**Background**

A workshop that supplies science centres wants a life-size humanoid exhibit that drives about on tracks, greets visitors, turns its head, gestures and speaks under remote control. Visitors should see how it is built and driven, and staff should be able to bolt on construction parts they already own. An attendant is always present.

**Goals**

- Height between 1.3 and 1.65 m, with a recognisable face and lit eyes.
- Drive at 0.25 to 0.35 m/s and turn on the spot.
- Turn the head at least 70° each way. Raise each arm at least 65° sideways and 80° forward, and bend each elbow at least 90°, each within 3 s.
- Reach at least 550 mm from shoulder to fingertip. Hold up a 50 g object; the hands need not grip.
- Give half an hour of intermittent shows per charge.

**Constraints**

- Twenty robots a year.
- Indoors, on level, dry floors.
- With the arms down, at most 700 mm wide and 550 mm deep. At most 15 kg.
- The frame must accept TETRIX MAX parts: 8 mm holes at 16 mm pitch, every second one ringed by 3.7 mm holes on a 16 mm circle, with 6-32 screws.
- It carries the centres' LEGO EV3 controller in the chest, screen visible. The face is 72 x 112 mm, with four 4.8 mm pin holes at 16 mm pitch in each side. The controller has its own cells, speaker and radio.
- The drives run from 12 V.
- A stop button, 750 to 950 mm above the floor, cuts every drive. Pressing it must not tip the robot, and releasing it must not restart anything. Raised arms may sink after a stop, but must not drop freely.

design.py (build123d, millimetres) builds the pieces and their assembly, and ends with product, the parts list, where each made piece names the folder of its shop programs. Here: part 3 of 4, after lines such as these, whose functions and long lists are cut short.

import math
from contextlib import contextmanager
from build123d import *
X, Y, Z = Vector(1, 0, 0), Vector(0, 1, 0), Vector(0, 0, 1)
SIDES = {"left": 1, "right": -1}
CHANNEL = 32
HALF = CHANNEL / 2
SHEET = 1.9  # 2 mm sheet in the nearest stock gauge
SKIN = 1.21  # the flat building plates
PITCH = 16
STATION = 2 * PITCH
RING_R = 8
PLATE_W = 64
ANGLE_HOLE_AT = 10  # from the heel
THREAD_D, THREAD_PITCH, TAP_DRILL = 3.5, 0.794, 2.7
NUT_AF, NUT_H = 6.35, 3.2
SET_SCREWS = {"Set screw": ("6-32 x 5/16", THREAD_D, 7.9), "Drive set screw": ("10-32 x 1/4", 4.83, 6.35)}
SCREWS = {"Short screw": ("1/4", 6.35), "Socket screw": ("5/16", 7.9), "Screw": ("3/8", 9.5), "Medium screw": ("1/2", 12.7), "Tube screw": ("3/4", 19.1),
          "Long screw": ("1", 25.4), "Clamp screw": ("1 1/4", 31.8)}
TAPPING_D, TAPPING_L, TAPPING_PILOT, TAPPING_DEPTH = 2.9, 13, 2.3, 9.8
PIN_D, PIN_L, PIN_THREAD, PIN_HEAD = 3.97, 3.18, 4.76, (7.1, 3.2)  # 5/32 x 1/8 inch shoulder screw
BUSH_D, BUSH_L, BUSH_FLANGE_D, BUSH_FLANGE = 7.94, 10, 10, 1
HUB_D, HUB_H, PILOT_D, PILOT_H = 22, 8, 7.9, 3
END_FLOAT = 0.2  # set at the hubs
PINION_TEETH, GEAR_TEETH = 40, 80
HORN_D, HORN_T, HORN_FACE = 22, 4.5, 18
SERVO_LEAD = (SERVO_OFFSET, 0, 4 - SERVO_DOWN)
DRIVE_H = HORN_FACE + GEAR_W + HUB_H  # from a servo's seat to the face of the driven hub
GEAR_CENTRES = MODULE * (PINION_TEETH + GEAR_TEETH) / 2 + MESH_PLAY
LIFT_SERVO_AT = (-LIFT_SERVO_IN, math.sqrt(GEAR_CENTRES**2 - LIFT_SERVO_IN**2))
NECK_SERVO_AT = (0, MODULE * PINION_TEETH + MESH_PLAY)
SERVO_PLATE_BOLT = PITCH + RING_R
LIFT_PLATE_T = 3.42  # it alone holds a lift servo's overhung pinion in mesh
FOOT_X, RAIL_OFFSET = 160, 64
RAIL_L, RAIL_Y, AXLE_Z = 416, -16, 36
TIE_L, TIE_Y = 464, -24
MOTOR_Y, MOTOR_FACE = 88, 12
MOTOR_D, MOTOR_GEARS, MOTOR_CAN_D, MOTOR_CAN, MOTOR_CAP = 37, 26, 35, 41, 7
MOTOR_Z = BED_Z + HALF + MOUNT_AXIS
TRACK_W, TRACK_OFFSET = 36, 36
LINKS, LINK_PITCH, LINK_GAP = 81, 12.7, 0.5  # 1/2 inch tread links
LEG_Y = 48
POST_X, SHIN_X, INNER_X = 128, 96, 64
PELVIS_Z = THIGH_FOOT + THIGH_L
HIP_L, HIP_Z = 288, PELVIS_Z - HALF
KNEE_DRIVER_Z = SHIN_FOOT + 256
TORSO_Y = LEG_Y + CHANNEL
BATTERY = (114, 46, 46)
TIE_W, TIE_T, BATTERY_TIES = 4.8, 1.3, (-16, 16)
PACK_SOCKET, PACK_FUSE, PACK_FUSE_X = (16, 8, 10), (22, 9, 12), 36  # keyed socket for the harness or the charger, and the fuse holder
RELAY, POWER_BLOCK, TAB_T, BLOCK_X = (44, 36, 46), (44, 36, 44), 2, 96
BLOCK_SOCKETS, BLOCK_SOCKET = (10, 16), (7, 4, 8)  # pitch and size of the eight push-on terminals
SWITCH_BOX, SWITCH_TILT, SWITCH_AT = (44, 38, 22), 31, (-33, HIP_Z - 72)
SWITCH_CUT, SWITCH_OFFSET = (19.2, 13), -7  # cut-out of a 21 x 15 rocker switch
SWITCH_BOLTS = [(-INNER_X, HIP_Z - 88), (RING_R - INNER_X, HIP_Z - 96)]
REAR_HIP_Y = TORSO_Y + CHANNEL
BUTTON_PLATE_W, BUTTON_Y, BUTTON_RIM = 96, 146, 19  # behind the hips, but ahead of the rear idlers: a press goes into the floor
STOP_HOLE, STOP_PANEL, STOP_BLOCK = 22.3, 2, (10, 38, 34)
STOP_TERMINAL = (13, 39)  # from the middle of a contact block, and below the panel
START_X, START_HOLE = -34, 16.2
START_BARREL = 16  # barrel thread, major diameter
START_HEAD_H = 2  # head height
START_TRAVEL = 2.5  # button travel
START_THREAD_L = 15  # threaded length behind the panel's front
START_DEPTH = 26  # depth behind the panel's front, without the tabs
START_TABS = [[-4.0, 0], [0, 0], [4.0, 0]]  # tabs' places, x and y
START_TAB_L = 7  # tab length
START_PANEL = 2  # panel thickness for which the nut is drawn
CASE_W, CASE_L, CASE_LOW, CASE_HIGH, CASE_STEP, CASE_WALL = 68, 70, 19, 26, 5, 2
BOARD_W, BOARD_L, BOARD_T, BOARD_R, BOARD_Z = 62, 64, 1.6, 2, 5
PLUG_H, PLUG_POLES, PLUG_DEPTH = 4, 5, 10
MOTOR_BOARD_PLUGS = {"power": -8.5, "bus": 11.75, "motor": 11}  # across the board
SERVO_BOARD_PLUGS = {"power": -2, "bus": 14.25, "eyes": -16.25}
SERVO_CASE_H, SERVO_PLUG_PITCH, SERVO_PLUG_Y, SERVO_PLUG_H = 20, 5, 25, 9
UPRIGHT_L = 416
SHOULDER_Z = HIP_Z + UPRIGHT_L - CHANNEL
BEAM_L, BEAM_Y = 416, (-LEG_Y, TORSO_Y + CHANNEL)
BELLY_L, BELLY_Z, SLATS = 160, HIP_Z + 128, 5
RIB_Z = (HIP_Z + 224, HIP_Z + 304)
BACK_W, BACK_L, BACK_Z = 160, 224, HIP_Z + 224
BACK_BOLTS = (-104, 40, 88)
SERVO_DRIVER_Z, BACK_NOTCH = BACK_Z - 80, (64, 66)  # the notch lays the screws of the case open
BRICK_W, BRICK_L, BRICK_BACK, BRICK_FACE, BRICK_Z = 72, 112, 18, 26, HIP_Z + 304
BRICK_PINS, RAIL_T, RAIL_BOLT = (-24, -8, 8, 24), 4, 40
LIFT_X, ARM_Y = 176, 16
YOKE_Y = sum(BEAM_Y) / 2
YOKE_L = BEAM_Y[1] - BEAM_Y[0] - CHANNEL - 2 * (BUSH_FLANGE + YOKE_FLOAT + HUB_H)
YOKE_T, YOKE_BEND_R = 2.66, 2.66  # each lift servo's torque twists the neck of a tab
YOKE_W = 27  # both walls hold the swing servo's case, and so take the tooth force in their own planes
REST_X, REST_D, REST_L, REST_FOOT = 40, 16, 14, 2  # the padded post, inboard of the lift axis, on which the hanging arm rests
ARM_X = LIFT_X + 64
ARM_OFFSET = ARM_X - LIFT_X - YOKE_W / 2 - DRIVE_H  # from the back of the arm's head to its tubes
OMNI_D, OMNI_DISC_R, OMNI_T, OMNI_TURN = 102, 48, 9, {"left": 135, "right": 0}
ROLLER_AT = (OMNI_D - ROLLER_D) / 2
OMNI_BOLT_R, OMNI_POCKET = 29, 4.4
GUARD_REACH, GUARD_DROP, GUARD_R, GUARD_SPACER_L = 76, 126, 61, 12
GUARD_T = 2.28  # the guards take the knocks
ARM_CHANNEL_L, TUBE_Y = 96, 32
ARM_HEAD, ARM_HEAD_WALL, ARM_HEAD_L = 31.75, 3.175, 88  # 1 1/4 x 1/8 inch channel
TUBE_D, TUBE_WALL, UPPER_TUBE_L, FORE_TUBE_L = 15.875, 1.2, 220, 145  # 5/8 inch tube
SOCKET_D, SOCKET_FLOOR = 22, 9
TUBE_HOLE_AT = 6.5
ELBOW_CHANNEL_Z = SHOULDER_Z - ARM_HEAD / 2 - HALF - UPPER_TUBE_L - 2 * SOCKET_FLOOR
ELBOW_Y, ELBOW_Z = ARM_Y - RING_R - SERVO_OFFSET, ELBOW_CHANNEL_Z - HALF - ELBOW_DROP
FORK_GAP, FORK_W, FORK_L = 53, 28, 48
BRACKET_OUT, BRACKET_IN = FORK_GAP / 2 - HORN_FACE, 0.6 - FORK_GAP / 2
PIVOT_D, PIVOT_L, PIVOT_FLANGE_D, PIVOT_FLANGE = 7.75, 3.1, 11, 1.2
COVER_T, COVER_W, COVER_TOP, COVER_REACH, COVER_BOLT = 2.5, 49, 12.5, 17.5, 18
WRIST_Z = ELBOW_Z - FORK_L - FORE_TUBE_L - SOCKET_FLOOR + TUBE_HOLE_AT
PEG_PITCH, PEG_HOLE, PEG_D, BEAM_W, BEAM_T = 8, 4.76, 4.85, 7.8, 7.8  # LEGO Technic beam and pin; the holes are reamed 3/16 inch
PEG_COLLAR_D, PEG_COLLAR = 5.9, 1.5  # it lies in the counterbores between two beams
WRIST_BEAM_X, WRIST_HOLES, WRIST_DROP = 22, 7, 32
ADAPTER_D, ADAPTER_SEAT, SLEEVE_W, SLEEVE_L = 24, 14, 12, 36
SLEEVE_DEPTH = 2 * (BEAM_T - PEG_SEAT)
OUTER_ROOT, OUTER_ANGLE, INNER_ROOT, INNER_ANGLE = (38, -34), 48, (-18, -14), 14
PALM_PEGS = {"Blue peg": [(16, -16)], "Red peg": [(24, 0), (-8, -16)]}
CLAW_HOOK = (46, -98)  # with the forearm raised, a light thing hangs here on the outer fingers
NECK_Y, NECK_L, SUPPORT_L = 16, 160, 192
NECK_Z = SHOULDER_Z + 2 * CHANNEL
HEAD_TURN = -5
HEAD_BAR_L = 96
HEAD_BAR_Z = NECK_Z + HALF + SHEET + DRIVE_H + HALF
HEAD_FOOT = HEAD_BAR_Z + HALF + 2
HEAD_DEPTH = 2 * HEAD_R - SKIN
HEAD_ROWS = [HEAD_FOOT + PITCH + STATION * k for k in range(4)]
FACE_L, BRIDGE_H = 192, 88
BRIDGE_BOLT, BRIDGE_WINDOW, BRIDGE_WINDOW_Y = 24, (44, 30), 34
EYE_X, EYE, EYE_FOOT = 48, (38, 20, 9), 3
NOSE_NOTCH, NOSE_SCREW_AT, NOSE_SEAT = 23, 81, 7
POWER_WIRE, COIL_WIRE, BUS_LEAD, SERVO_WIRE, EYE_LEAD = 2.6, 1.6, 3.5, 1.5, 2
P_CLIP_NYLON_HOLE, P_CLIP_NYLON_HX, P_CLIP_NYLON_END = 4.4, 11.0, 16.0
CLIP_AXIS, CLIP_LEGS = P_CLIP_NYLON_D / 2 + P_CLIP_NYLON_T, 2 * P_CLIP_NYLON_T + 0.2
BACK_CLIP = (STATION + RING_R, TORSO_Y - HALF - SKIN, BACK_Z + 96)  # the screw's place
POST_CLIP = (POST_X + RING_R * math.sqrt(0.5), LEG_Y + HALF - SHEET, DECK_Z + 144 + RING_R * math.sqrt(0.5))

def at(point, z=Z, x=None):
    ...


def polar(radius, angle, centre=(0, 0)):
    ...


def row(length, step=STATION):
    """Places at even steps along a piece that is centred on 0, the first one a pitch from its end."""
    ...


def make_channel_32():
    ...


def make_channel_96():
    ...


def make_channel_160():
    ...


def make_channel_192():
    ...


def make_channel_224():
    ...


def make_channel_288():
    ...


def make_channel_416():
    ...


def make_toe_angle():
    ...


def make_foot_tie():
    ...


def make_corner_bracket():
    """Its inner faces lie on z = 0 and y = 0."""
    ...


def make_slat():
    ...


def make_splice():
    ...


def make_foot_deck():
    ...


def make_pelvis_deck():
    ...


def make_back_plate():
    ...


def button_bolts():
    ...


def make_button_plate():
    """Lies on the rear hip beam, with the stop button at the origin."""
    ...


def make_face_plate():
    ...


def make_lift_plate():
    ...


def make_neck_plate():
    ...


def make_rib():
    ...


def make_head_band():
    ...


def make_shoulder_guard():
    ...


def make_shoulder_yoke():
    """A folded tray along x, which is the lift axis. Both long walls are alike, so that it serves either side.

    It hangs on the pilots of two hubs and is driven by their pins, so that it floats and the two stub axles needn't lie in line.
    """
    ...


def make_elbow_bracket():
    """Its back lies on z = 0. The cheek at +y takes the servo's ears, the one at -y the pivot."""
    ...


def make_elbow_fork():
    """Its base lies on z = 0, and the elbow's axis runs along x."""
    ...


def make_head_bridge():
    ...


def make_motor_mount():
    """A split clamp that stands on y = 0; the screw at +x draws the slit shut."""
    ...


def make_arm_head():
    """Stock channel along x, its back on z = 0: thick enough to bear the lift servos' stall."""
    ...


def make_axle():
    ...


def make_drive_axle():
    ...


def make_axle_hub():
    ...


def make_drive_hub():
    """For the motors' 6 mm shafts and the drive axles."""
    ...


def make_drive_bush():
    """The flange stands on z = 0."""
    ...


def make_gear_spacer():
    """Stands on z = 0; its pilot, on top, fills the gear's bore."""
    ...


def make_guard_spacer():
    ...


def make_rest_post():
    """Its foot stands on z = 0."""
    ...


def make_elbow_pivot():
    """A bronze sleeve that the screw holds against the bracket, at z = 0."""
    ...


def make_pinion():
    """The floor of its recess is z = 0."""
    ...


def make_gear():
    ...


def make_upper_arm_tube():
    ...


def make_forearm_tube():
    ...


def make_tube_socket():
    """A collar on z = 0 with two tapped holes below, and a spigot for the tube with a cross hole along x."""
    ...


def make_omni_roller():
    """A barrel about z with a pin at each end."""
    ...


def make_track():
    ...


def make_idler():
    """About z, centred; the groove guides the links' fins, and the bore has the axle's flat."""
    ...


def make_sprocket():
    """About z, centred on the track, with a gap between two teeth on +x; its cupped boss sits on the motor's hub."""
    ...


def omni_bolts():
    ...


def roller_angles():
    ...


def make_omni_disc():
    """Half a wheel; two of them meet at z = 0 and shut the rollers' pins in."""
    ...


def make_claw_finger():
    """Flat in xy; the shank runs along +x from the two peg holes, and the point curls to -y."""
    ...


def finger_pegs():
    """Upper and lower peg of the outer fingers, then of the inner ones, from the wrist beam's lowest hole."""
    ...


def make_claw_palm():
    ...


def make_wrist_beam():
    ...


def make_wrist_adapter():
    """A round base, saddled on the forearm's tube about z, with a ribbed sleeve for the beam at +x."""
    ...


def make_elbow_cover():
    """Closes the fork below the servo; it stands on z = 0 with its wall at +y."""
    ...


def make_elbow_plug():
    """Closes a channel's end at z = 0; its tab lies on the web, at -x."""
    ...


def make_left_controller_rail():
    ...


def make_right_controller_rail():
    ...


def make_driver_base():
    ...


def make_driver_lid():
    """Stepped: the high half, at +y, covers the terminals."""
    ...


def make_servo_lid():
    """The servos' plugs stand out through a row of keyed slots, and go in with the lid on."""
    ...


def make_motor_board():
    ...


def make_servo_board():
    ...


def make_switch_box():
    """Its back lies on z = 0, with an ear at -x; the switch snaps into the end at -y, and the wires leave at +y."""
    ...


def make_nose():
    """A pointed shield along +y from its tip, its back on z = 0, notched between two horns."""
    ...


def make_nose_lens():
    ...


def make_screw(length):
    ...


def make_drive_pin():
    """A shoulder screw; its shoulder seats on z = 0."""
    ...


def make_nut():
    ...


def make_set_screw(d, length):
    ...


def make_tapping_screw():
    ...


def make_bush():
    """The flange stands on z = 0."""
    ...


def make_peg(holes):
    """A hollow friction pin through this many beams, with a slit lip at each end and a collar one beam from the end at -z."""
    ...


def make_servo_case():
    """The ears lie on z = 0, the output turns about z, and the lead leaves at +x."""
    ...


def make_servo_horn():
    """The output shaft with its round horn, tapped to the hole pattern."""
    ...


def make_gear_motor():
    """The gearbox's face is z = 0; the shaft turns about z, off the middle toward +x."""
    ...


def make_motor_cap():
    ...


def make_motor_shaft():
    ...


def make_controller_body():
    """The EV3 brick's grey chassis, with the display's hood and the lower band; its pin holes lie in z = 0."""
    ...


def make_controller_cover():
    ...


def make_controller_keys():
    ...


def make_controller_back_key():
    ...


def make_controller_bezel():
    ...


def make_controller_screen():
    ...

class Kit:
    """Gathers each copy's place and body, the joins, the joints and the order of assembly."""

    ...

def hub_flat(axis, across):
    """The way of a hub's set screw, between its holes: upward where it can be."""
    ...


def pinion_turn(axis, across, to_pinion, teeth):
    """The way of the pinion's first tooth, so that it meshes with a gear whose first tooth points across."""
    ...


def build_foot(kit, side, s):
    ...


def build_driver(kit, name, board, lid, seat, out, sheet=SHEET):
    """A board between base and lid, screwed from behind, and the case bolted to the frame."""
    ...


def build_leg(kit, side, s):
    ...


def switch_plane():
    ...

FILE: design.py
def build_pelvis(kit):
    box = switch_plane()
    with kit.group("main switch", Y * 10):
        case = kit.put("Switch box", Location(box))
        place = at(box.from_local_coords((SWITCH_OFFSET, -SWITCH_BOX[1] / 2, -SWITCH_BOX[2] / 2)), -box.y_dir, box.x_dir)
        switch = [kit.add("Switch housing", place), kit.add("Switch rocker", place)]
        kit.step(switch, -box.y_dir * 25)
        kit.joins.append([switch[0], case, "snap"])
    kit.bolts([Vector(x, LEG_Y + HALF + CASE_WALL, z) for x, z in SWITCH_BOLTS], Y, CASE_WALL + SHEET)
    corners = [(s, end) for s in (1, -1) for end in (-1, 1)]
    for s, end in corners:
        kit.channel(CHANNEL, (s * POST_X, end * TORSO_Y, HIP_Z), X, -Z, Y * end * 10)
        kit.lap([(s * POST_X, end * (LEG_Y + HALF), HIP_Z)], Y * end, X, -X)
    deck = kit.put("Pelvis deck", at((0, 0, PELVIS_Z), Z, X), Z * 10)
    kit.lap([(s * POST_X, end * TORSO_Y, PELVIS_Z) for s, end in corners], Z, X, over=SKIN)
    for guard in kit.put_all("Grommet", [at((s * SHIN_X, end * LEG_Y, PELVIS_Z)) for s, end in corners], Z * 10):
        kit.joins.append([guard, deck, "snap"])
    for piece, s in (("Relay", -1), ("Power block", 1)):
        kit.put(piece, at((s * BLOCK_X, 0, PELVIS_Z + SKIN), Z, X), Z * 10)
        kit.bolts([Vector(s * BLOCK_X, k * SERVO_PLATE_BOLT, PELVIS_Z + SKIN + TAB_T) for k in (-1, 1)], Z, TAB_T + SKIN)
    pack = kit.put("Battery", at((0, 0, PELVIS_Z + SKIN), Z, X), Z * 60)
    for x in BATTERY_TIES:
        tie = kit.add("Battery tie", at((x, 0, PELVIS_Z + (BATTERY[2] + SKIN) / 2), X, Z))
        kit.steps.append({"put": [tie], "in_place": "tied"})
        kit.joins += [[tie, pack, "tie"], [tie, deck, "linked"]]
    for s, end in corners:
        kit.channel(UPRIGHT_L, (s * INNER_X, end * TORSO_Y, HIP_Z - HALF + UPRIGHT_L / 2), Z, X * s, Y * end * 40)
        kit.lap([(s * INNER_X, end * (LEG_Y + HALF), HIP_Z)], Y * end, X, -X, Z, -Z)
    for end in (-1, 1):
        kit.channel(HIP_L, (0, end * (TORSO_Y + CHANNEL), HIP_Z), X, -Z, Y * end * 10)
        for x in (INNER_X, POST_X):
            for s in (1, -1):
                kit.lap([(s * x, end * (TORSO_Y + HALF), HIP_Z)], Y * end, X, -X)


def button_point(x, y, depth):
    """From the stop button's seat, and below it."""
    return Vector(x, BUTTON_Y + y, PELVIS_Z + SHEET - depth)


def build_buttons(kit):
    """The stop and the start button face upward on their plate, behind the hips."""
    stop, start = at(button_point(0, 0, 0), Z, Y), at(button_point(START_X, 0, 0), Z, Y)
    with kit.group("buttons", Z * 60):
        kit.put("Button plate", at(button_point(0, 0, SHEET), Z, X))
        kit.step([kit.add("Start button body", start), kit.add("Start button key", start, "start button")], Z * 40)
        kit.put("Start button nut", start * Pos(0, 0, START_PANEL - SHEET), -Z * 35)
        kit.step([kit.add("Stop button body", stop), kit.add("Stop button head", stop)], Z * 20)
        kit.put("Stop button nut", stop * Pos(0, 0, STOP_PANEL - SHEET), -Z * 20)
        kit.put("Stop button contacts", stop, -Z * 20)
    kit.bolts([button_point(x, y, 0) for x, y in button_bolts()], Z, 2 * SHEET)
    kit.joints.append({"name": "start button", "type": "slide", "on": "frame", "moves": "start button", "at": button_point(START_X, 0, -START_HEAD_H), "axis": -Z,
                       "range": [0, START_TRAVEL], "holds_by": "hand"})


def build_torso(kit):
    back = Vector(0, TORSO_Y - HALF, BACK_Z)
    kit.put("Back plate", at(back, -Y, X), -Y * 5, Z * 330)
    for s in (1, -1):
        kit.bolts([back + Vector(s * INNER_X, -SKIN, z) for z in BACK_BOLTS], -Y, SKIN + SHEET)
        kit.clip(Vector(s * BACK_CLIP[0], *BACK_CLIP[1:]), X * s, SKIN, -Y * 15)
    build_driver(kit, "servo driver", "Servo board", "Servo lid", Vector(0, back.Y - SKIN, SERVO_DRIVER_Z), -Y, SKIN)
    front = -TORSO_Y - HALF
    for s in (1, -1):
        kit.channel(BELLY_L, (s * STATION, -TORSO_Y, BELLY_Z), Z, Y, -Y * 40)
        kit.lap([(s * (INNER_X - HALF), -TORSO_Y, BELLY_Z + k * (BELLY_L / 2 - HALF)) for k in (-1, 1)], X * s, Y)
    kit.put_all("Slat", [at((0, front, BELLY_Z + z), -Y, X) for z in row(SLATS * STATION)], -Y * 10)
    for s in (1, -1):
        kit.lap([(s * STATION, front, BELLY_Z + z) for z in row(SLATS * STATION)], -Y, Z * s, over=SKIN)
    brick = Vector(0, -TORSO_Y, BRICK_Z)
    with kit.group("controller", -Y * 50):
        parts = [kit.add(f"Controller {part}", at(brick, -Y, X)) for part in ("body", "cover", "keys", "back key", "bezel", "screen")]
        kit.step(parts)
        for side, s in SIDES.items():
            pegs = kit.put_all("Blue peg", [at(brick + Vector(s * (INNER_X - HALF - 1.5 * BEAM_T), 0, z), -X * s) for z in BRICK_PINS], X * s * 20)
            rail = kit.put(f"{side.title()} controller rail", at(brick + X * s * (INNER_X - HALF), -X * s, -Y * s), X * s * 10)
            kit.joins += [[peg, other, "press"] for peg in pegs for other in (rail, parts[0])]
    for s in (1, -1):
        kit.bolts([brick + Vector(s * (INNER_X - HALF + SHEET), 0, k * RAIL_BOLT) for k in (-1, 1)], X * s, SHEET + RAIL_T, nut_first=-Y * 40)
    for s in (1, -1):
        for z in RIB_Z:
            kit.put("Rib", at((0, 0, z), Z, X * s), X * s * 100)
        for end in (-1, 1):
            kit.bolts([Vector(s * INNER_X, end * (TORSO_Y + HALF + SKIN), z + k * (PITCH + RING_R)) for z in RIB_Z for k in (-1, 1)], Y * end, SKIN + SHEET)
    for y, end in zip(BEAM_Y, (-1, 1)):
        kit.channel(BEAM_L, (0, y, SHOULDER_Z), X, -Z, Z * 40)
        for s in (1, -1):
            kit.lap([(s * INNER_X, y - HALF, SHOULDER_Z)], Y * end, X, -X)


def build_omni_wheel(kit, name, seat, axis, across, turn):
    x = X.rotate(Axis.Y, -turn)
    y, middle = axis.cross(x), seat + axis * OMNI_T
    with kit.group(name, axis * 30):
        kit.put("Omni disc", at(middle, -axis, x))
        kit.put_all("Omni roller", [at(middle + x * u + y * v, x * -v + y * u) for u, v in (polar(ROLLER_AT, a) for a in roller_angles())], axis * 20)
        kit.put("Omni disc", at(middle, axis, x), axis * 20)
        grip = 2 * (OMNI_T - OMNI_POCKET)
        seats = [middle + x * u + y * v for u, v in omni_bolts()]
        kit.put_all("Nut", [at(p - axis * grip / 2, -axis, x) for p in seats], -axis * 10)
        kit.screws("Medium screw", [p + axis * grip / 2 for p in seats], axis)
    kit.screws("Long screw", [seat + axis * 2 * OMNI_T + across * k * RING_R for k in (-1, 1)], axis)


def build_shoulder(kit, side, s):
    """Two servos lift the yoke about the wheels' axis; a third, in the yoke, swings the arm forward."""
    out, lift, swing = X * s, f"{side} lift", f"{side} swing"
    centre = Vector(s * LIFT_X, 0, SHOULDER_Z)
    kit.hinge(lift, "frame", centre + Y * ARM_Y, -Y * s, [0, 75])
    kit.hinge(swing, lift, centre + Y * ARM_Y + out * (ARM_X - LIFT_X), -X, [0, 90])
    rest = centre + Y * (BEAM_Y[1] - HALF) - out * REST_X
    with kit.group(f"{side} rest", -Y * 10):
        post, pad = kit.put("Rest post", at(rest, -Y)), kit.put("Rest pad", at(rest, -Y), -Y * 15)
        kit.joins.append([pad, post, "press"])
    kit.bolts([rest + Y * SHEET], Y, SHEET + REST_L)
    ends = []
    for name, y, axis in ((f"{side} front", BEAM_Y[0], -Y), (f"{side} rear", BEAM_Y[1], Y)):
        seat = centre + Y * y + axis * (HALF + LIFT_PLATE_T)
        output = seat + out * LIFT_SERVO_AT[0] + Z * LIFT_SERVO_AT[1]
        kit.flat_piece("Lift plate", seat - axis * LIFT_PLATE_T, axis, out, Z, LIFT_PLATE_T)
        kit.bolts([seat + out * k * SERVO_PLATE_BOLT for k in (-1, 1)], axis, LIFT_PLATE_T + SHEET)
        kit.bushes(axis, seat, centre + Y * y - axis * HALF)
        servo = kit.servo("Servo", output, axis, out, axis * 30, f"{name} pinion", pinion_turn(axis, out, output - seat, GEAR_TEETH), sheet=LIFT_PLATE_T)
        ends.append((name, seat, axis, output, servo, centre + Y * YOKE_Y + axis * YOKE_L / 2))
    kit.drives.append({"joint": lift, "by": ends[0][4], "rated": 2.4, "peak": 7.2, "speed": 45})
    with kit.on(lift):
        with kit.group(f"{side} yoke", out * 90):
            yoke = kit.put("Shoulder yoke", at(centre + Y * YOKE_Y, Z, Y))
            kit.stops.append({"joint": lift, "at": 0, "between": [yoke, pad]})
            for _, _, axis, _, _, wall in ends:
                kit.put("Drive hub", at(wall, -axis, hub_flat(axis, out)), axis * 10)
                kit.screws("Drive pin", [wall + Z * k * RING_R for k in (-1, 1)], -axis, -axis * 8, Z * 40)
            middle = centre + Y * ARM_Y
            seat, flat = middle + out * YOKE_W / 2, hub_flat(out, Z)
            output = seat + Y * GEAR_CENTRES
            servo = kit.servo("Swing servo", output, out, Y, out * 30, f"{swing} pinion", pinion_turn(out, Z, output - seat, GEAR_TEETH), Z * 30, YOKE_T)
            kit.bushes(out, seat, middle - out * YOKE_W / 2)
            with kit.on(swing):
                kit.put("Drive axle", at(middle - out * (YOKE_W / 2 + 14), out, flat), out * 60)
                kit.hub(middle - out * (YOKE_W / 2 + BUSH_FLANGE + END_FLOAT + PILOT_H), out, flat, -out * 16)
            kit.gears(swing, swing, seat, out, Z, output, GEAR_TEETH, servo[1])
            kit.drives.append({"joint": swing, "by": servo, "rated": 1.9, "peak": 5.8, "speed": 45})
        for name, seat, axis, output, servo, wall in ends:
            kit.put("Drive axle", at(wall - axis * PILOT_H, axis, hub_flat(axis, out)), axis * 60)
            kit.set_screw(wall, -axis, hub_flat(axis, out))
            kit.gears(name, lift, seat, axis, out, output, GEAR_TEETH, servo[1])
            build_omni_wheel(kit, f"{name} wheel", seat + axis * DRIVE_H, axis, out, OMNI_TURN[side])


def socket(kit, seat, way, wall=SHEET, screw="Short screw"):
    """A tube socket screwed to the wall at its seat."""
    kit.put("Tube socket", at(seat, way, X), way * 10)
    kit.screws(screw, [seat - way * wall + X * k * RING_R for k in (-1, 1)], -way)


def cross_bolt(kit, seat, way, cross):
    kit.bolts([seat + way * (SOCKET_FLOOR + TUBE_HOLE_AT) + cross * TUBE_D / 2], cross, TUBE_D)

def build_claw(kit, side, origin, out):
    """Two fingers face three, pinned to two palms on the wrist beam."""
    normal = out.cross(Z)

    def spot(point, layer=0):
        return origin + out * point[0] + Z * point[1] + Y * layer * BEAM_T

    def finger(root, angle, way, layer, move):
        return kit.put("Claw finger", at(spot(root, layer), normal * way, out * way * math.cos(math.radians(angle)) - Z * math.sin(math.radians(angle))), move)

    def pins(piece, points, layer, way):
        """They go in from this way until their collars seat, and the next layer is pressed onto them."""
        return kit.put_all(piece, [at(spot(p, layer), way if layer else -Y) for p in points], way * 20)

    def hold(pegs, *held):
        kit.joins += [[peg, other, "press"] for peg in pegs for other in held]

    outer_holes, inner_holes = finger_pegs()
    with kit.group(f"{side} claw", -Z * 50):
        rear = kit.put("Claw palm", at(spot((0, 0), 1), normal, out))
        wrist = pins("Blue peg", [(0, 0), (0, PEG_PITCH)], 0, -Y)
        ties = [peg for piece, points in PALM_PEGS.items() for peg in pins(piece, points, 0, -Y)]
        long = {1: [kit.put("Blue peg", at(spot(inner_holes[1], 1), Y), -Y * 20)]}
        beam = kit.put("Wrist beam", at(origin, normal, out), -Y * 20)
        middle = finger(INNER_ROOT, INNER_ANGLE, -1, 0, -Y * 20)
        long[-1] = pins("Blue peg", inner_holes[:1], -1, -Y)
        front = kit.put("Claw palm", at(spot((0, 0), -1), normal, out), -Y * 20)
        hold(wrist, rear, beam, front)
        hold(ties, rear, front)
        for k, palm, free in ((1, rear, inner_holes[0]), (-1, front, inner_holes[1])):
            red, blue = pins("Short red peg", outer_holes, 1.5 * k, Y * k), pins("Short blue peg", [free], 1.5 * k, Y * k)
            blade, prong = finger(OUTER_ROOT, OUTER_ANGLE, 1, 2 * k, Y * k * 10), finger(INNER_ROOT, INNER_ANGLE, -1, 2 * k, Y * k * 10)
            hold(red, palm, blade)
            hold(blue, palm, prong)
            hold(long[k], middle, palm, prong)
    return beam, blade, spot(CLAW_HOOK, -2)


def build_arm(kit, side, s):
    out, swing, elbow = X * s, f"{side} swing", f"{side} elbow"
    top, low = Vector(s * ARM_X, ARM_Y, SHOULDER_Z), Vector(s * ARM_X, ARM_Y, ELBOW_CHANNEL_Z)
    axis = Vector(s * ARM_X, ELBOW_Y, ELBOW_Z)
    kit.hinge(elbow, swing, axis, -X, [0, 100])
    with kit.on(swing):
        with kit.group(f"{side} arm", out * 60):
            kit.channel(ARM_CHANNEL_L, low, Y, -out)
            for k in (-1, 1):
                socket(kit, low + Vector(0, k * TUBE_Y, HALF), Z)
                tube = kit.put("Upper arm tube", at(low + Vector(0, k * TUBE_Y, HALF + SOCKET_FLOOR), Z, X), Z * 20)
                cross_bolt(kit, low + Vector(0, k * TUBE_Y, HALF), Z, out)
                for z in (30, UPPER_TUBE_L - 32) if k < 0 else ():
                    tie = kit.add("Arm tie", at(low + Vector(0, k * TUBE_Y, HALF + SOCKET_FLOOR + z), Z, out - Y))
                    kit.steps.append({"put": [tie], "in_place": "tied"})
                    kit.joins.append([tie, tube, "tie"])
            with kit.group(f"{side} arm head", Z * 20):
                kit.channels.append((top - out * (ARM_OFFSET - HALF), Y, out, ARM_HEAD_L))
                kit.put("Arm head", at(top - out * ARM_OFFSET, out, Y))
                for k in (-1, 1):
                    socket(kit, top + Vector(0, k * TUBE_Y, -ARM_HEAD / 2), -Z, ARM_HEAD_WALL, "Socket screw")
            for k in (-1, 1):
                cross_bolt(kit, top + Vector(0, k * TUBE_Y, -ARM_HEAD / 2), -Z, out)
            mouth = low - Y * ARM_CHANNEL_L / 2
            kit.put("Elbow plug", at(mouth, Y, -out), -Y * 20)
            kit.bolts([mouth + Y * RING_R + out * HALF], out, SHEET + COVER_T)
            back = low - Y * RING_R - Z * HALF
            kit.put("Elbow bracket", at(back, -Z, Y * s), -Z * 10)
            kit.bolts([back + Y * k * PITCH - Z * SHEET for k in (-1, 1)], -Z, 2 * SHEET)
            servo = kit.servo("Servo", axis + out * BRACKET_OUT, out, -Y, -Z * 30, elbow)
            kit.drives.append({"joint": elbow, "by": servo, "rated": 0.65, "peak": 2, "speed": 60})
            with kit.on(elbow):
                with kit.group(f"{side} forearm", -Z * 40):
                    base, wrist = axis - Z * FORK_L, Vector(axis.X, axis.Y, WRIST_Z)
                    kit.put("Elbow fork", at(base, Z, X))
                    socket(kit, base, -Z)
                    kit.put("Elbow cover", at(base + Z * SHEET, Z, X), Z * 5, Y * 30)
                    kit.bolts([base + Vector(k * COVER_BOLT, 0, SHEET + COVER_T) for k in (-1, 1)], Z, SHEET + COVER_T)
                    kit.put("Forearm tube", at(base - Z * SOCKET_FLOOR, -Z, X), -Z * 20)
                    cross_bolt(kit, base, -Z, -out)
                    kit.put("Tube socket", at(wrist - Z * (SOCKET_FLOOR + TUBE_HOLE_AT), Z, X), -Z * 20)
                    adapter = kit.put("Wrist adapter", at(wrist, Z, -out), -out * 10)
                    kit.put("Long screw", at(wrist - out * ADAPTER_SEAT, -out), -out * 50)
                    kit.put("Nut", at(wrist + out * TUBE_D / 2, out), out * 10)
                    sleeve = wrist - out * WRIST_BEAM_X
                    beam, finger, grasp = build_claw(kit, side, sleeve - Z * WRIST_DROP, out)
                    collar = sleeve - Y * (SLEEVE_DEPTH + PEG_COLLAR) / 2  # it stops on the sleeve, and the pin's short end stands out
                    pegs = kit.put_all("Blue peg", [at(collar + Y * BEAM_T / 2 + Z * k * PEG_PITCH, Y) for k in (-1, 1)], -Y * 25)
                    kit.joins += [[peg, other, "press"] for peg in pegs for other in (adapter, beam)]
                    kit.tools.append({"on": finger, "at": grasp, "payload_kg": 0.05})
                kit.screws("Short screw", [axis + out * (FORK_GAP / 2 + SHEET) + Y * k * RING_R for k in (-1, 1)], out)
            kit.put("Elbow pivot", at(axis + out * BRACKET_IN, -out), -out * 10)
            kit.bolts([axis + out * (BRACKET_IN - PIVOT_L - PIVOT_FLANGE)], -out, PIVOT_L + PIVOT_FLANGE + SHEET, nut_first=-Z * 16)
        kit.screws("Screw", [top - out * (ARM_OFFSET - ARM_HEAD_WALL) + Z * k * RING_R for k in (-1, 1)], out)
        posts = [top + Vector(0, k * (TUBE_Y - RING_R), ARM_HEAD / 2) for k in (-1, 1)]
        kit.put_all("Guard spacer", [at(p) for p in posts], Z * 10)
        kit.put("Shoulder guard", at(top + Z * (ARM_HEAD / 2 + GUARD_SPACER_L + GUARD_T / 2), Y * s, out), Z * 10)
        kit.bolts([p + Z * (GUARD_SPACER_L + GUARD_T) for p in posts], Z, GUARD_SPACER_L + GUARD_T + ARM_HEAD_WALL)


def head_plane():
    return Plane((0, NECK_Y, 0), X.rotate(Axis.Z, HEAD_TURN), Z)


def build_head(kit):
    for s in (1, -1):
        kit.channel(SUPPORT_L, (s * INNER_X, YOKE_Y, SHOULDER_Z + CHANNEL), Y, -X * s, Z * 10)
        kit.lap([(s * INNER_X, y, SHOULDER_Z + HALF) for y in BEAM_Y], Z, X, -X)
    middle = Vector(0, NECK_Y, NECK_Z)
    kit.channel(NECK_L, middle, X, -Y, Z * 10)
    for s in (1, -1):
        kit.lap([middle + Vector(s * INNER_X, 0, -HALF)], Z, X, -X)
    guide = middle + Vector(-STATION, HALF, -RING_R)
    kit.put("Corner bracket", at(guide + Vector(0, SHEET, -HALF - RING_R), Z, X), Y * 10)
    kit.bolts([guide + Y * SHEET], Y, 2 * SHEET)
    seat = middle + Z * (HALF + SHEET)
    kit.flat_piece("Neck plate", middle + Z * HALF, Z, X, Y)
    kit.bolts([seat + X * k * SERVO_PLATE_BOLT for k in (-1, 1)], Z, 2 * SHEET)
    kit.bushes(Z, seat, middle - Z * HALF)
    head = head_plane()
    right, back, output = head.x_dir, head.y_dir, seat + Vector(NECK_SERVO_AT)
    servo = kit.servo("Neck servo", output, Z, X, Z * 30, "neck pinion", pinion_turn(Z, right, output - seat, PINION_TEETH))
    kit.hinge("neck", "frame", middle, Z, [-80 - HEAD_TURN, 80 - HEAD_TURN])
    kit.drives.append({"joint": "neck", "by": servo, "rated": 0.3, "peak": 0.9, "speed": 60})
    with kit.on("neck"):
        flat = hub_flat(Z, right)
        kit.put("Drive axle", at(seat + Z * (DRIVE_H + PILOT_H), -Z, flat), Z * 70)
        kit.hub(middle - Z * (HALF + BUSH_FLANGE + END_FLOAT + PILOT_H), Z, flat, -Z * 35, -Y * 35, Z * 100)
        kit.gears("neck", "neck", seat, Z, right, output, PINION_TEETH, servo[1])
        bar = seat + Z * (DRIVE_H + HALF)
        kit.channel(HEAD_BAR_L, bar, right, back, Z * 10)
        kit.put("Splice", at(bar - Z * (HALF - SHEET), Z, right), Z * 5, back * 40)  # doubles the flange over the hub
        kit.screws("Screw", [bar - Z * (HALF - 2 * SHEET) + right * k * RING_R for k in (-1, 1)], Z, Z * 11, back * 40)

        def spot(x, depth, z):
            return head.from_local_coords((x, depth, z))

        wall = HEAD_DEPTH / 2
        with kit.group("head", Z * 80):
            kit.put("Head bridge", at(bar + Z * HALF, Z, right))
            for z in (HEAD_FOOT + PLATE_W / 2, HEAD_FOOT + 1.5 * PLATE_W):
                for s in (1, -1):
                    kit.put("Head band", at(spot(0, 0, z), Z, right * s), right * s * 40)
            kit.put("Face plate", at(spot(0, -wall - SKIN, HEAD_FOOT + 2 * PLATE_W - FACE_L / 2), -back, right), -back * 10)
            through = [(s * x, z) for s in (1, -1) for x, z in ((PITCH + RING_R, HEAD_ROWS[1]), (PITCH, HEAD_ROWS[2] - RING_R))]
            kit.bolts([spot(x, -wall - 2 * SKIN, z) for x, z in through], -back, 2 * SKIN + SHEET)
            kit.bolts([spot(s * PITCH, -wall - 2 * SKIN, HEAD_ROWS[3] + RING_R) for s in (1, -1)], -back, 2 * SKIN)
            kit.bolts([spot(x, wall + SKIN, z) for x, z in through], back, SKIN + SHEET)
            for s in (1, -1):
                eye = at(spot(s * EYE_X, -wall - SKIN, HEAD_ROWS[2]), -back, right)
                kit.step([kit.add("Eye housing", eye), kit.add("Eye lens", eye)], -back * 10)
                kit.screws("Short screw", [spot(s * EYE_X + k * RING_R, -wall, HEAD_ROWS[2]) for k in (-1, 1)], back)
            tip = spot(0, -wall - 2 * SKIN, HEAD_ROWS[0] - NOSE_SCREW_AT)
            nose = kit.put("Nose", at(tip, -back, right), -back * 10)
            kit.screws("Tapping screw", [spot(k * RING_R, SHEET - wall, HEAD_ROWS[0]) for k in (-1, 1)], back)
            kit.joins.append([kit.put("Nose lens", at(tip - back * NOSE_SEAT, -back, right), -back * 20), nose, "glue"])
        kit.bolts([bar + Z * (HALF + SHEET) + right * k * BRIDGE_BOLT for k in (-1, 1)], Z, 2 * SHEET)


def terminal(side, column, end):
    """A push-on terminal in the top of the relay box (side -1) or the power block (side 1), and a point above it.

    Relay box, rear row: 3 the pack's plus, 2 the same behind the 1 A fuse, 1 the coil, 0 the contact that holds the coil;
    front row: 3 the changeover contact that feeds the drives, 1 minus, for its break side and the coil.
    Power block: the front row is plus and the rear row minus.
    """
    top = Vector(side * BLOCK_X + (column - 1.5) * BLOCK_SOCKETS[0], end * BLOCK_SOCKETS[1] / 2, PELVIS_Z + SKIN + (RELAY if side < 0 else POWER_BLOCK)[2])
    return top - Z * BLOCK_SOCKET[2], top + Z * (10 + 4 * column)


def grommet(side, end, x=0, y=0):
    """Above and below a grommet of the pelvis deck."""
    return [Vector(side * SHIN_X + x, end * LEG_Y + y, PELVIS_Z + z) for z in (30, -30)]


def motor_plug(side, across, end):
    """A plug at the upper or lower edge of a motor board, and a point outside the case."""
    edge = Vector(side * (SHIN_X + HALF + BOARD_Z + BOARD_T + PLUG_H), side * across, KNEE_DRIVER_Z + end * (BOARD_L / 2 - PLUG_DEPTH))
    return edge, edge + Z * end * 60


def servo_board_point(x, y, height):
    return Vector(x, TORSO_Y - HALF - SKIN - BOARD_Z - BOARD_T - height, SERVO_DRIVER_Z + y)


def lower_plug(x, drop):
    return servo_board_point(x, PLUG_DEPTH - BOARD_L / 2, PLUG_H), servo_board_point(x, -BOARD_L / 2 - drop, PLUG_H)


def servo_plug_place(column):
    """The nine plugs stand in a row, from column -4 to 4."""
    return column * SERVO_PLUG_PITCH, SERVO_PLUG_Y


def in_clip(screw, side, way, strand, heights):
    """Points at these heights over a clip, on the line of one of the leads in its loop; strand is (radius, angle)."""
    x, y = polar(*strand)
    return [Vector(side * (screw[0] + way * P_CLIP_NYLON_HX + x), screw[1] - CLIP_AXIS + y, screw[2] + z) for z in heights]


def up_the_back(column):
    """From a servo's plug up the back plate and through its clip."""
    x, y = servo_plug_place(column)
    return [servo_board_point(x, y, SERVO_PLUG_H), servo_board_point(x, y, SERVO_CASE_H + 8), servo_board_point(0.7 * x, CASE_L / 2 + 15, SERVO_CASE_H),
            *in_clip(BACK_CLIP, math.copysign(1, column), 1, (1.9, 60 * abs(column) - 60), (-90, 24))]


def lay_power(kit):
    red, black, floor = "red plastic", "black plastic", PELVIS_Z + SKIN
    for side, finish in ((-1, red), (1, black)):
        cell, block = Vector(side * PACK_SOCKET[0] / 4, 0, floor + BATTERY[2]), terminal(side, 3 if side < 0 else 0, 1)
        kit.cable(POWER_WIRE, finish, cell, cell + Z * 32, block[0] + Z * 42, block[0])
    kit.cable(POWER_WIRE, red, *terminal(-1, 3, -1), (-INNER_X, -34, floor + 62), (INNER_X, -34, floor + 58), *terminal(1, 0, -1)[::-1])
    for pole, finish in ((-1, red), (1, black)):
        block, plug = terminal(1, 1, pole), lower_plug(SERVO_BOARD_PLUGS["power"] - pole * PLUG_POLES / 2, 24 + 3 * pole)
        kit.cable(POWER_WIRE, finish, *block, (INNER_X + 2, STATION + 3 * pole, block[1].Z + 4), *plug[::-1])
        for s in (1, -1):
            block, deck = terminal(1, 3 if s > 0 else 2, pole), grommet(s, 1, 2 * pole, -2)
            plug = motor_plug(s, MOTOR_BOARD_PLUGS["power"] + pole * PLUG_POLES / 2, 1)
            over = [(SHIN_X + 38 + 2 * pole, STATION - 6, floor + 50)] if s > 0 else [(INNER_X + 8, 34 + 2 * pole, floor + 54), (-INNER_X, 34 + 2 * pole, floor + 54)]
            kit.cable(POWER_WIRE, finish, *block, *over, *deck, (s * (SHIN_X + 8) + 2 * pole, plug[0].Y + 20, PELVIS_Z - 130), *plug[::-1])
            for end in (-1, 1):
                plug, cap = motor_plug(s, end * MOTOR_BOARD_PLUGS["motor"] + pole * PLUG_POLES / 2, -1), Vector(s * FOOT_X + end * 5.5, MOTOR_Y, MOTOR_Z)
                radial = Vector(0, *polar(1, 165 + 10 * pole))
                clipped = in_clip(POST_CLIP, s, -1, (1.7, 90 * (end + 1) + 45 * pole), (60, -30))
                kit.cable(POWER_WIRE, finish, *plug, *clipped, (clipped[1].X, 16 + 3 * end, MOTOR_Z + 52 - 3 * pole), (cap.X, 18, MOTOR_Z + 22 - 5 * pole),
                          cap + radial * 36, cap + radial * (MOTOR_CAN_D / 2 - 1.5))


def lay_stop_circuit(kit):
    """The relay's coil is fed through the main switch, the stop button and the start button in turn, and holds itself past the last.

    The stop button's second contact goes to the controller's fourth input.
    """
    box, red = switch_plane(), "red plastic"

    def to_switch(k):
        local = [(SWITCH_BOX[0] / 2 - 8 + 1.5 * k, SWITCH_BOX[1] / 2 + 14), (SWITCH_BOX[0] / 2 - 8 + 1.5 * k, SWITCH_BOX[1] / 2 - 8), (SWITCH_OFFSET + 3.5 + 3.5 * k, 1)]
        return [box.from_local_coords((u, v, -SWITCH_BOX[2] / 2)) for u, v in local]

    def to_stop(block, way, z=0):
        """Into a terminal of the front (-1) or the rear (1) contact block."""
        return [button_point(way * (STOP_TERMINAL[0] + reach), block * STOP_BLOCK[0] / 2, STOP_TERMINAL[1] - z) for reach in (14, 0)]

    def to_start(k):
        return [button_point(START_X, START_TABS[k + 1][0], START_DEPTH + START_TAB_L + drop) for drop in (16, 0)]

    def from_relay(column, lane):
        above, below = grommet(-1, 1, 2.5 * lane, 2.5)
        return [*terminal(-1, column, 1), (-SHIN_X - 26 + 3 * lane, 30, PELVIS_Z + 70), above, below]

    def to_the_back(lane):
        return [(-SHIN_X + 2.5 * lane, REAR_HIP_Y - 2.5 * lane, PELVIS_Z - 48)]

    *down, below = from_relay(2, 1)
    kit.cable(COIL_WIRE, red, *down, below, (below.X, 22, below.Z - 14), (-STATION, 22, below.Z - 6), (-STATION, LEG_Y + 24, below.Z - 6), *to_switch(-1))
    kit.cable(COIL_WIRE, red, *to_switch(1)[::-1], (-STATION, REAR_HIP_Y, PELVIS_Z - 50), (STATION, REAR_HIP_Y + HALF, PELVIS_Z - 50), *to_stop(-1, 1))
    kit.cable(COIL_WIRE, red, *to_stop(-1, -1, 1)[::-1], to_start(-1)[0] + X * 3, to_start(-1)[1])
    kit.cable(COIL_WIRE, red, *from_relay(0, 0), *to_the_back(0), button_point(START_X, -12, 54), *to_stop(-1, -1, -1))
    kit.cable(COIL_WIRE, red, *from_relay(1, -1), *to_the_back(-1), *to_start(1))
    kit.cable(POWER_WIRE, "black plastic", *terminal(-1, 1, -1), (-INNER_X, -30, PELVIS_Z + 56), (INNER_X, -30, PELVIS_Z + 54), terminal(1, 0, 1)[1] + X * 2.3, terminal(1, 0, 1)[0] + X * 2.3)
    for k in (-1, 1):
        port, beside = Vector(7 + k, -TORSO_Y - 12, BRICK_Z - BRICK_L / 2), Y * k
        loop = [Vector(x, y, PELVIS_Z + z) + beside for x, y, z in ((STATION, -STATION, 180), (84, 10, 146), (122, 36, 104), (130, 50, 56))]
        kit.cable(COIL_WIRE, "black plastic", port + Z * 10, port - Z * 16, (10 + k, -LEG_Y - 4, port.Z - 38), *loop, *grommet(1, 1, k, 3),
                  (SHIN_X + k, REAR_HIP_Y, PELVIS_Z - 48), button_point(k * 30, 14, 58), *to_stop(1, k))


def lay_signals(kit):
    def from_port(x, lane):
        port = Vector(x, -TORSO_Y - 12, BRICK_Z - BRICK_L / 2)
        return [port + Z * 10, port - Z * 16, (lane, -LEG_Y - 4, port.Z - 38), (lane, -LEG_Y - 4, PELVIS_Z + 75)]

    over_the_pack = [(44, 42, PELVIS_Z + 170), (44, 42, PELVIS_Z + 72)]
    kit.cable(BUS_LEAD, "black plastic", *from_port(-7, -10)[:3], *over_the_pack, *lower_plug(SERVO_BOARD_PLUGS["bus"], 24)[::-1])
    for side, s in SIDES.items():
        kit.cable(BUS_LEAD, "black plastic", *from_port(s * 21, s * 40), grommet(s, -1)[0] + Z * 24, grommet(s, -1)[1], (s * (SHIN_X - 10), -12, PELVIS_Z - 110),
                  *motor_plug(s, MOTOR_BOARD_PLUGS["bus"], 1)[::-1])

        def spot(x, y, z):
            """Outward from the lift axis, and up from it."""
            return Vector(s * (LIFT_X + x), y, SHOULDER_Z + z)

        for column, y, end in ((2, BEAM_Y[0], -1), (3, BEAM_Y[1], 1)):
            x, y = LIFT_SERVO_AT[0] + SERVO_LEAD[0], y + end * (HALF + LIFT_PLATE_T + SERVO_LEAD[2])
            lane = 20 if end < 0 else 52
            kit.cable(SERVO_WIRE, "black plastic", *up_the_back(s * column), spot(-80, lane, -40), spot(-80, lane, 22), spot(-70, y, 22), spot(x + 8, y, 22),
                      spot(x + 8, y, LIFT_SERVO_AT[1]), spot(x, y, LIFT_SERVO_AT[1]))
        x, y = YOKE_W / 2 + SERVO_LEAD[2], ARM_Y + GEAR_CENTRES + SERVO_LEAD[0]
        kit.cable(SERVO_WIRE, "black plastic", *up_the_back(s * 4), spot(-70, 44, -40), spot(-62, 56, -4), f"{side} lift", spot(-24, y - 8, 24), spot(x + 2, y, 24), spot(x, y + 6, 10),
                  spot(x, y + 6, 0), spot(x, y, 0))
        # the elbow's lead lies aslant behind the front tube, so that the tube shields it from the lift's pinion
        tube, low = polar(TUBE_D / 2 + 1.5, 135, (ARM_X - LIFT_X, ARM_Y - TUBE_Y)), ELBOW_CHANNEL_Z - SHOULDER_Z
        x, front, z = ARM_X - LIFT_X + BRACKET_OUT + SERVO_LEAD[2], ARM_Y - ARM_CHANNEL_L / 2 - 3, ELBOW_Z - SHOULDER_Z
        kit.cable(SERVO_WIRE, "#d89a28 plastic", *up_the_back(s), spot(-70, 10, -42), spot(-42, -11, -40), f"{side} lift", spot(-34, -11, -6), spot(-20, -11, -6), spot(-20, -11, -28),
                  spot(24, -11, -28), f"{side} swing", spot(44, ARM_Y, -40), spot(*tube, -42), spot(*tube, low + 46), spot(tube[0] - 6, tube[1] - 8, low + 36),
                  spot(x, front, low + 28), spot(x, front, z), spot(x, ELBOW_Y - SERVO_LEAD[0], z))
    lead = Vector(SERVO_LEAD[0], NECK_Y + NECK_SERVO_AT[1], NECK_Z + HALF + SHEET + SERVO_LEAD[2])
    kit.cable(SERVO_WIRE, "black plastic", *up_the_back(0), (lead.X + 12, lead.Y, SHOULDER_Z), lead + X * 12, lead)
    head, face, bar = head_plane(), -HEAD_DEPTH / 2 - SKIN, HEAD_BAR_Z - HALF
    for s in (1, -1):
        inside = [(-52, s * 1.2, bar + 4), (-56, -10 + s * 1.2, bar + 44), (s * EYE_X, face + 22, HEAD_ROWS[1]), (s * EYE_X, face - 8, HEAD_ROWS[1]), (s * EYE_X, face - 7, HEAD_ROWS[2] - EYE[1] / 2 + 1)]
        if s > 0:
            inside[2:2] = [(-30, -30, HEAD_ROWS[1] - 12)]
        clipped = [(-54, LEG_Y - 4 + s * 1.2, SERVO_DRIVER_Z - 44), *in_clip(BACK_CLIP, -1, 1, (1.9, 270 + 30 * s), (-100, 18))]
        loop = [(-72, 36, SHOULDER_Z - 48), (-78, 30, SHOULDER_Z - 100), (-86, NECK_Y - 20, SHOULDER_Z - 100), (-86, NECK_Y - 20, SHOULDER_Z - 10), (-86, NECK_Y, NECK_Z + 30)]  # 110 of slack for the neck
        kit.cable(EYE_LEAD, "black plastic", *lower_plug(SERVO_BOARD_PLUGS["eyes"] + s * 1.25, 22), *clipped, *(Vector(p) + Y * s * 1.2 for p in loop),
                  "neck", *(head.from_local_coords(p) for p in inside))


def build_robot():
    kit = Kit()
    with kit.group("base"):
        with kit.group("left foot"):
            build_foot(kit, "left", 1)
        kit.put("Foot tie", at((0, TIE_Y + ANGLE_HOLE_AT, AXLE_Z + HALF), Z, -X), -X * 240)
        with kit.group("right foot", -X * 240):
            build_foot(kit, "right", -1)
        seats = [Vector(s * FOOT_X + k * RAIL_OFFSET, TIE_Y, AXLE_Z + HALF - SHEET) for s in (1, -1) for k in (-1, 1)]
        kit.bolts(seats, -Z, 2 * SHEET, nut_way=-Y * 20)
    for side, s in SIDES.items():
        build_leg(kit, side, s)
    build_pelvis(kit)
    build_buttons(kit)
    build_torso(kit)
    for side, s in SIDES.items():
        build_shoulder(kit, side, s)
        build_arm(kit, side, s)
    build_head(kit)
    lay_power(kit)
    lay_stop_circuit(kit)
    lay_signals(kit)
    return kit


def made(name, material, finish, **more):
    return {name: {"folder": name.lower().replace(" ", "_"), "material": material, "finish": finish, **more}}


def bought(name, unit, material, finish, grams, *threads, **more):
    return {name: {"bought": unit, "material": material, "finish": finish, "grams": grams, **({"threads": list(threads)} if threads else {}), **more}}


def thread(start, end, male=False, d=THREAD_D, pitch=THREAD_PITCH):
    return {"male": male, "d": d, "pitch": pitch, "from": start, "to": end}


def servo_pieces(kind, unit, grams):
    horn = [thread((*polar(RING_R, 90 * k), HORN_FACE), (*polar(RING_R, 90 * k), HORN_FACE - HORN_T)) for k in range(4)]
    return bought(f"{kind} case", unit, "pa6, glass-filled", "black plastic", grams) | bought(f"{kind} horn", unit, "aluminium", "aluminium", 5, *horn)


def piece_list():
    pieces = {}
    for name in [f"Channel {length}" for length in (32, 96, 160, 192, 224, 288, 416)] + [
            "Toe angle", "Foot tie", "Corner bracket", "Slat", "Splice", "Foot deck", "Pelvis deck", "Button plate", "Back plate", "Face plate", "Lift plate", "Neck plate", "Rib", "Head band",
            "Shoulder guard", "Shoulder yoke", "Elbow bracket", "Elbow fork", "Head bridge"]:
        pieces |= made(name, "aluminium 5052-H32", "aluminium")
    for name in ("Motor mount", "Arm head", "Axle hub", "Drive hub", "Gear spacer", "Guard spacer", "Rest post", "Pinion", "Gear", "Tube socket", "Upper arm tube", "Forearm tube"):
        pieces |= made(name, "aluminium 6061-T6", "aluminium")
    pieces |= made("Axle", "stainless steel 303", "stainless steel") | made("Drive axle", "alloy steel 42CrMo4", "steel") | made("Drive bush", "phosphor bronze", "bronze")
    for names, finish in ((("Idler", "Sprocket", "Driver base", "Driver lid", "Servo lid", "Switch box"), "#2c2c30 plastic"), (("Omni disc",), "#c2c0c6 plastic"), (("Elbow cover", "Elbow plug"), "#5a5c62 plastic"),
                          (("Claw finger", "Wrist adapter", "Left controller rail", "Right controller rail"), "#94969c plastic"), (("Claw palm", "Wrist beam"), "#666a72 plastic")):
        for name in names:
            pieces |= made(name, "PA12", finish)
    pieces |= made("Elbow pivot", "phosphor bronze", "bronze") | made("Omni roller", "acetal (POM)", "black plastic")
    pieces |= made("Nose", "ABS", "chrome") | made("Nose lens", "acrylic", "#dcdce0 plastic") | made("Motor board", "FR4", "green") | made("Servo board", "FR4", "green")
    for name, (inches, length) in SCREWS.items():
        pieces |= bought(name, f"socket head cap screw 6-32 x {inches}, with locking patch", "steel", "zinc steel", round(0.6 + 0.06 * length, 1), thread((0, 0, 0), (0, 0, -length), True))
    pieces |= bought("Drive pin", "socket shoulder screw 5/32 x 1/8, thread 6-32, with locking patch", "steel", "blackened steel", 1.5, thread((0, 0, 0), (0, 0, -PIN_THREAD), True))
    pieces |= bought("Rest pad", "rubber sleeve 9 x 16, 12 long, 70 Shore A", "rubber", "black rubber", 1.9)
    pieces |= bought("Track", f"kit tread chain, {LINKS} snap-together links, {LINK_PITCH} pitch, {TRACK_W} wide, nylon", "pa66", "black plastic", 146)
    pieces |= bought("Nut", "Keps lock nut 6-32, small pattern, with captive toothed washer", "steel", "zinc steel", 0.6, thread((0, 0, 0), (0, 0, NUT_H)))
    for name, (size, d, length) in SET_SCREWS.items():
        pieces |= bought(name, f"cup point set screw {size}, with locking patch", "steel", "blackened steel", round(d * d * length / 240, 1), thread((0, 0, 0), (0, 0, -length), True, d))
    pieces |= {"Tapping screw": {"bought": f"TAPPING {TAPPING_D}x{TAPPING_L}"}}
    pieces |= bought("Bush", "kit bush 4.76 x 8 x 11 with flange, sintered bronze", "sintered bronze", "bronze", 2.5)
    for name, holes, colour in (("Blue peg", 3, "#2456a8"), ("Short blue peg", 2, "#2456a8"), ("Red peg", 3, "#b02420"), ("Short red peg", 2, "#b02420")):
        pieces |= bought(name, f"Technic friction pin, {holes} holes long, {name.split()[-2].lower()}", "pom", f"{colour} plastic", round(0.12 * holes, 2))
    pieces |= servo_pieces("Servo", "hobby servo standard 60 g, digital, 180 deg, 6 V, 2 N m, round metal horn, lead with JR plug", 59)
    pieces |= servo_pieces("Swing servo", "hobby servo standard 65 g, digital, 270 deg, 6 V, 3.2 N m, round metal horn, lead with JR plug", 64)
    pieces |= servo_pieces("Neck servo", "hobby servo standard 55 g, metal gears, 180 deg, 6 V, 1 N m, round metal horn, lead with JR plug", 54)
    motor = "gear motor 37 mm, 12 V, 52:1, 150 rpm, 0.7 N m, stall 2.2 N m at 4.6 A"
    pieces |= bought("Gear motor", motor, "steel", "zinc steel", 255) | bought("Motor shaft", motor, "steel", "steel", 7) | bought("Motor cap", motor, "pa6", "grey plastic", 4)
    brick = "programmable controller LEGO EV3 with 7.4 V 2,050 mAh pack, speaker and Bluetooth"
    for part, finish, grams in (("body", "#8e9098 plastic", 235), ("cover", "#e4dede plastic", 18), ("keys", "#a0a4ac plastic", 3), ("back key", "#a0a4ac plastic", 1), ("bezel", "black plastic", 1), ("screen", "#7c9498 plastic", 8)):
        pieces |= bought(f"Controller {part}", brick, "ABS", finish, grams)
    lamp = "oval LED marker lamp 38 x 20, 12 V 0.3 W, with two threaded brass inserts"
    pieces |= bought("Eye housing", lamp, "ABS", "chrome", 6, *(thread((k * RING_R, 0, 0), (k * RING_R, 0, 6.5)) for k in (-1, 1))) | bought("Eye lens", lamp, "PC", "clear", 1.5)
    pieces |= bought("Battery", "NiMH battery pack 12 V 3 Ah with 20 A fuse and keyed socket", "nickel-plated steel in pvc", "black plastic", 580)
    pieces |= bought("Relay", "relay box: 30 A relay with two changeover contacts, 12 V coil with diode, and a 1 A blade fuse for the coil", "pa66", "black plastic", 70)
    pieces |= bought("Power block", "power distribution block, 2 poles, 40 A", "pa66", "black plastic", 45)
    pieces |= bought("Battery tie", "releasable cable tie 4.8 x 250, grey nylon", "pa66", "grey plastic", 1.8) | bought("Arm tie", "white nylon cable tie, 2.5 x 100", "pa66", "white plastic", 0.3)
    pieces |= bought("Cable clip", "nylon P-clip 6 mm, 10 wide, M4, black", "pa6", "black plastic", 0.65, flexible=True)
    pieces |= bought("Grommet", "open rubber grommet, 12 bore, for a 16 hole in 1.2 mm sheet", "rubber", "black rubber", 0.9)
    switch = "snap-in main switch with rocker, 1-pole, 12 V 10 A"
    pieces |= bought("Switch housing", switch, "pa66", "black plastic", 3) | bought("Switch rocker", switch, "pa66", "black plastic", 1)
    stop = "emergency stop button 22 mm, 30 mm head, twist release, 2 NC"
    pieces |= bought("Stop button body", stop, "pa6", "black plastic", 14, thread((0, 0, -13), (0, 0, -0.5), True, 22, 1.5)) | bought("Stop button head", stop, "pa6", "red plastic", 9)
    pieces |= bought("Stop button nut", stop, "pa6", "grey plastic", 4, thread((0, 0, -STOP_PANEL - 6), (0, 0, -STOP_PANEL), False, 22, 1.5)) | bought("Stop button contacts", stop, "pa6", "grey plastic", 27)
    start = "panel push button 16 mm, momentary, flush, 3 A"
    pieces |= bought("Start button body", start, "stainless steel 304", "stainless steel", 13.7, thread((0, 0, 0), (0, 0, -START_THREAD_L), True, START_BARREL, 1))
    pieces |= bought("Start button key", start, "stainless steel 304", "stainless steel", 2.3)
    pieces |= bought("Start button nut", start, "nickel brass", "nickel", 2.4, thread((0, 0, -START_PANEL), (0, 0, -START_PANEL - 3), False, START_BARREL, 1))
    return pieces


if __name__ == "__main__":
    kit = build_robot()
    assembly = Compound(children=[
        *kit.copies("Channel 32", make_channel_32()),  # Channel 32
        *kit.copies("Channel 96", make_channel_96()),  # Channel 96
        *kit.copies("Channel 160", make_channel_160()),  # Channel 160
        *kit.copies("Channel 192", make_channel_192()),  # Channel 192
        *kit.copies("Channel 224", make_channel_224()),  # Channel 224
        *kit.copies("Channel 288", make_channel_288()),  # Channel 288
        *kit.copies("Channel 416", make_channel_416()),  # Channel 416
        *kit.copies("Toe angle", make_toe_angle()),  # Toe angle
        *kit.copies("Foot tie", make_foot_tie()),  # Foot tie
        *kit.copies("Corner bracket", make_corner_bracket()),  # Corner bracket
        *kit.copies("Slat", make_slat()),  # Slat
        *kit.copies("Splice", make_splice()),  # Splice
        *kit.copies("Foot deck", make_foot_deck()),  # Foot deck
        *kit.copies("Pelvis deck", make_pelvis_deck()),  # Pelvis deck
        *kit.copies("Button plate", make_button_plate()),  # Button plate
        *kit.copies("Back plate", make_back_plate()),  # Back plate
        *kit.copies("Face plate", make_face_plate()),  # Face plate
        *kit.copies("Lift plate", make_lift_plate()),  # Lift plate
        *kit.copies("Neck plate", make_neck_plate()),  # Neck plate
        *kit.copies("Rib", make_rib()),  # Rib
        *kit.copies("Head band", make_head_band()),  # Head band
        *kit.copies("Shoulder guard", make_shoulder_guard()),  # Shoulder guard
        *kit.copies("Shoulder yoke", make_shoulder_yoke()),  # Shoulder yoke
        *kit.copies("Elbow bracket", make_elbow_bracket()),  # Elbow bracket
        *kit.copies("Elbow fork", make_elbow_fork()),  # Elbow fork
        *kit.copies("Head bridge", make_head_bridge()),  # Head bridge
        *kit.copies("Motor mount", make_motor_mount()),  # Motor mount
        *kit.copies("Arm head", make_arm_head()),  # Arm head
        *kit.copies("Axle hub", make_axle_hub()),  # Axle hub
        *kit.copies("Drive hub", make_drive_hub()),  # Drive hub
        *kit.copies("Gear spacer", make_gear_spacer()),  # Gear spacer
        *kit.copies("Guard spacer", make_guard_spacer()),  # Guard spacer
        *kit.copies("Rest post", make_rest_post()),  # Rest post
        *kit.copies("Pinion", make_pinion()),  # Pinion
        *kit.copies("Gear", make_gear()),  # Gear
        *kit.copies("Tube socket", make_tube_socket()),  # Tube socket
        *kit.copies("Upper arm tube", make_upper_arm_tube()),  # Upper arm tube
        *kit.copies("Forearm tube", make_forearm_tube()),  # Forearm tube
        *kit.copies("Axle", make_axle()),  # Axle
        *kit.copies("Drive axle", make_drive_axle()),  # Drive axle
        *kit.copies("Drive bush", make_drive_bush()),  # Drive bush
        *kit.copies("Idler", make_idler()),  # Idler
        *kit.copies("Sprocket", make_sprocket()),  # Sprocket
        *kit.copies("Driver base", make_driver_base()),  # Driver base

        *kit.copies("Driver lid", make_driver_lid()),  # Driver lid
        *kit.copies("Servo lid", make_servo_lid()),  # Servo lid
        *kit.copies("Switch box", make_switch_box()),  # Switch box
        *kit.copies("Omni disc", make_omni_disc()),  # Omni disc
        *kit.copies("Elbow cover", make_elbow_cover()),  # Elbow cover
        *kit.copies("Elbow plug", make_elbow_plug()),  # Elbow plug
        *kit.copies("Claw finger", make_claw_finger()),  # Claw finger
        *kit.copies("Wrist adapter", make_wrist_adapter()),  # Wrist adapter
        *kit.copies("Left controller rail", make_left_controller_rail()),  # Left controller rail
        *kit.copies("Right controller rail", make_right_controller_rail()),  # Right controller rail
        *kit.copies("Claw palm", make_claw_palm()),  # Claw palm
        *kit.copies("Wrist beam", make_wrist_beam()),  # Wrist beam
        *kit.copies("Elbow pivot", make_elbow_pivot()),  # Elbow pivot
        *kit.copies("Omni roller", make_omni_roller()),  # Omni roller
        *kit.copies("Track", make_track()),  # Track
        *kit.copies("Nose", make_nose()),  # Nose
        *kit.copies("Nose lens", make_nose_lens()),  # Nose lens
        *kit.copies("Motor board", make_motor_board()),  # Motor board
        *kit.copies("Servo board", make_servo_board()),  # Servo board
        *kit.copies("Short screw", make_screw(SCREWS["Short screw"][1])),  # Short screw
        *kit.copies("Socket screw", make_screw(SCREWS["Socket screw"][1])),  # Socket screw
        *kit.copies("Screw", make_screw(SCREWS["Screw"][1])),  # Screw
        *kit.copies("Medium screw", make_screw(SCREWS["Medium screw"][1])),  # Medium screw
        *kit.copies("Tube screw", make_screw(SCREWS["Tube screw"][1])),  # Tube screw
        *kit.copies("Long screw", make_screw(SCREWS["Long screw"][1])),  # Long screw
        *kit.copies("Clamp screw", make_screw(SCREWS["Clamp screw"][1])),  # Clamp screw
        *kit.copies("Drive pin", make_drive_pin()),  # Drive pin
        *kit.copies("Nut", make_nut()),  # Nut
        *kit.copies("Set screw", make_set_screw(*SET_SCREWS["Set screw"][1:])),  # Set screw
        *kit.copies("Drive set screw", make_set_screw(*SET_SCREWS["Drive set screw"][1:])),  # Drive set screw
        *kit.copies("Tapping screw", make_tapping_screw()),  # Tapping screw
        *kit.copies("Bush", make_bush()),  # Bush
        *kit.copies("Blue peg", make_peg(3)),  # Blue peg
        *kit.copies("Short blue peg", make_peg(2)),  # Short blue peg
        *kit.copies("Red peg", make_peg(3)),  # Red peg
        *kit.copies("Short red peg", make_peg(2)),  # Short red peg
        *kit.copies("Servo case", make_servo_case()),  # Servo case
        *kit.copies("Servo horn", make_servo_horn()),  # Servo horn
        *kit.copies("Swing servo case", make_servo_case()),  # Swing servo case
        *kit.copies("Swing servo horn", make_servo_horn()),  # Swing servo horn
        *kit.copies("Neck servo case", make_servo_case()),  # Neck servo case
        *kit.copies("Neck servo horn", make_servo_horn()),  # Neck servo horn
        *kit.copies("Gear motor", make_gear_motor()),  # Gear motor
        *kit.copies("Motor shaft", make_motor_shaft()),  # Motor shaft
        *kit.copies("Motor cap", make_motor_cap()),  # Motor cap
        *kit.copies("Controller body", make_controller_body()),  # Controller body
        *kit.copies("Controller cover", make_controller_cover()),  # Controller cover
        *kit.copies("Controller keys", make_controller_keys()),  # Controller keys
        *kit.copies("Controller back key", make_controller_back_key()),  # Controller back key
        *kit.copies("Controller bezel", make_controller_bezel()),  # Controller bezel
        *kit.copies("Controller screen", make_controller_screen()),  # Controller screen
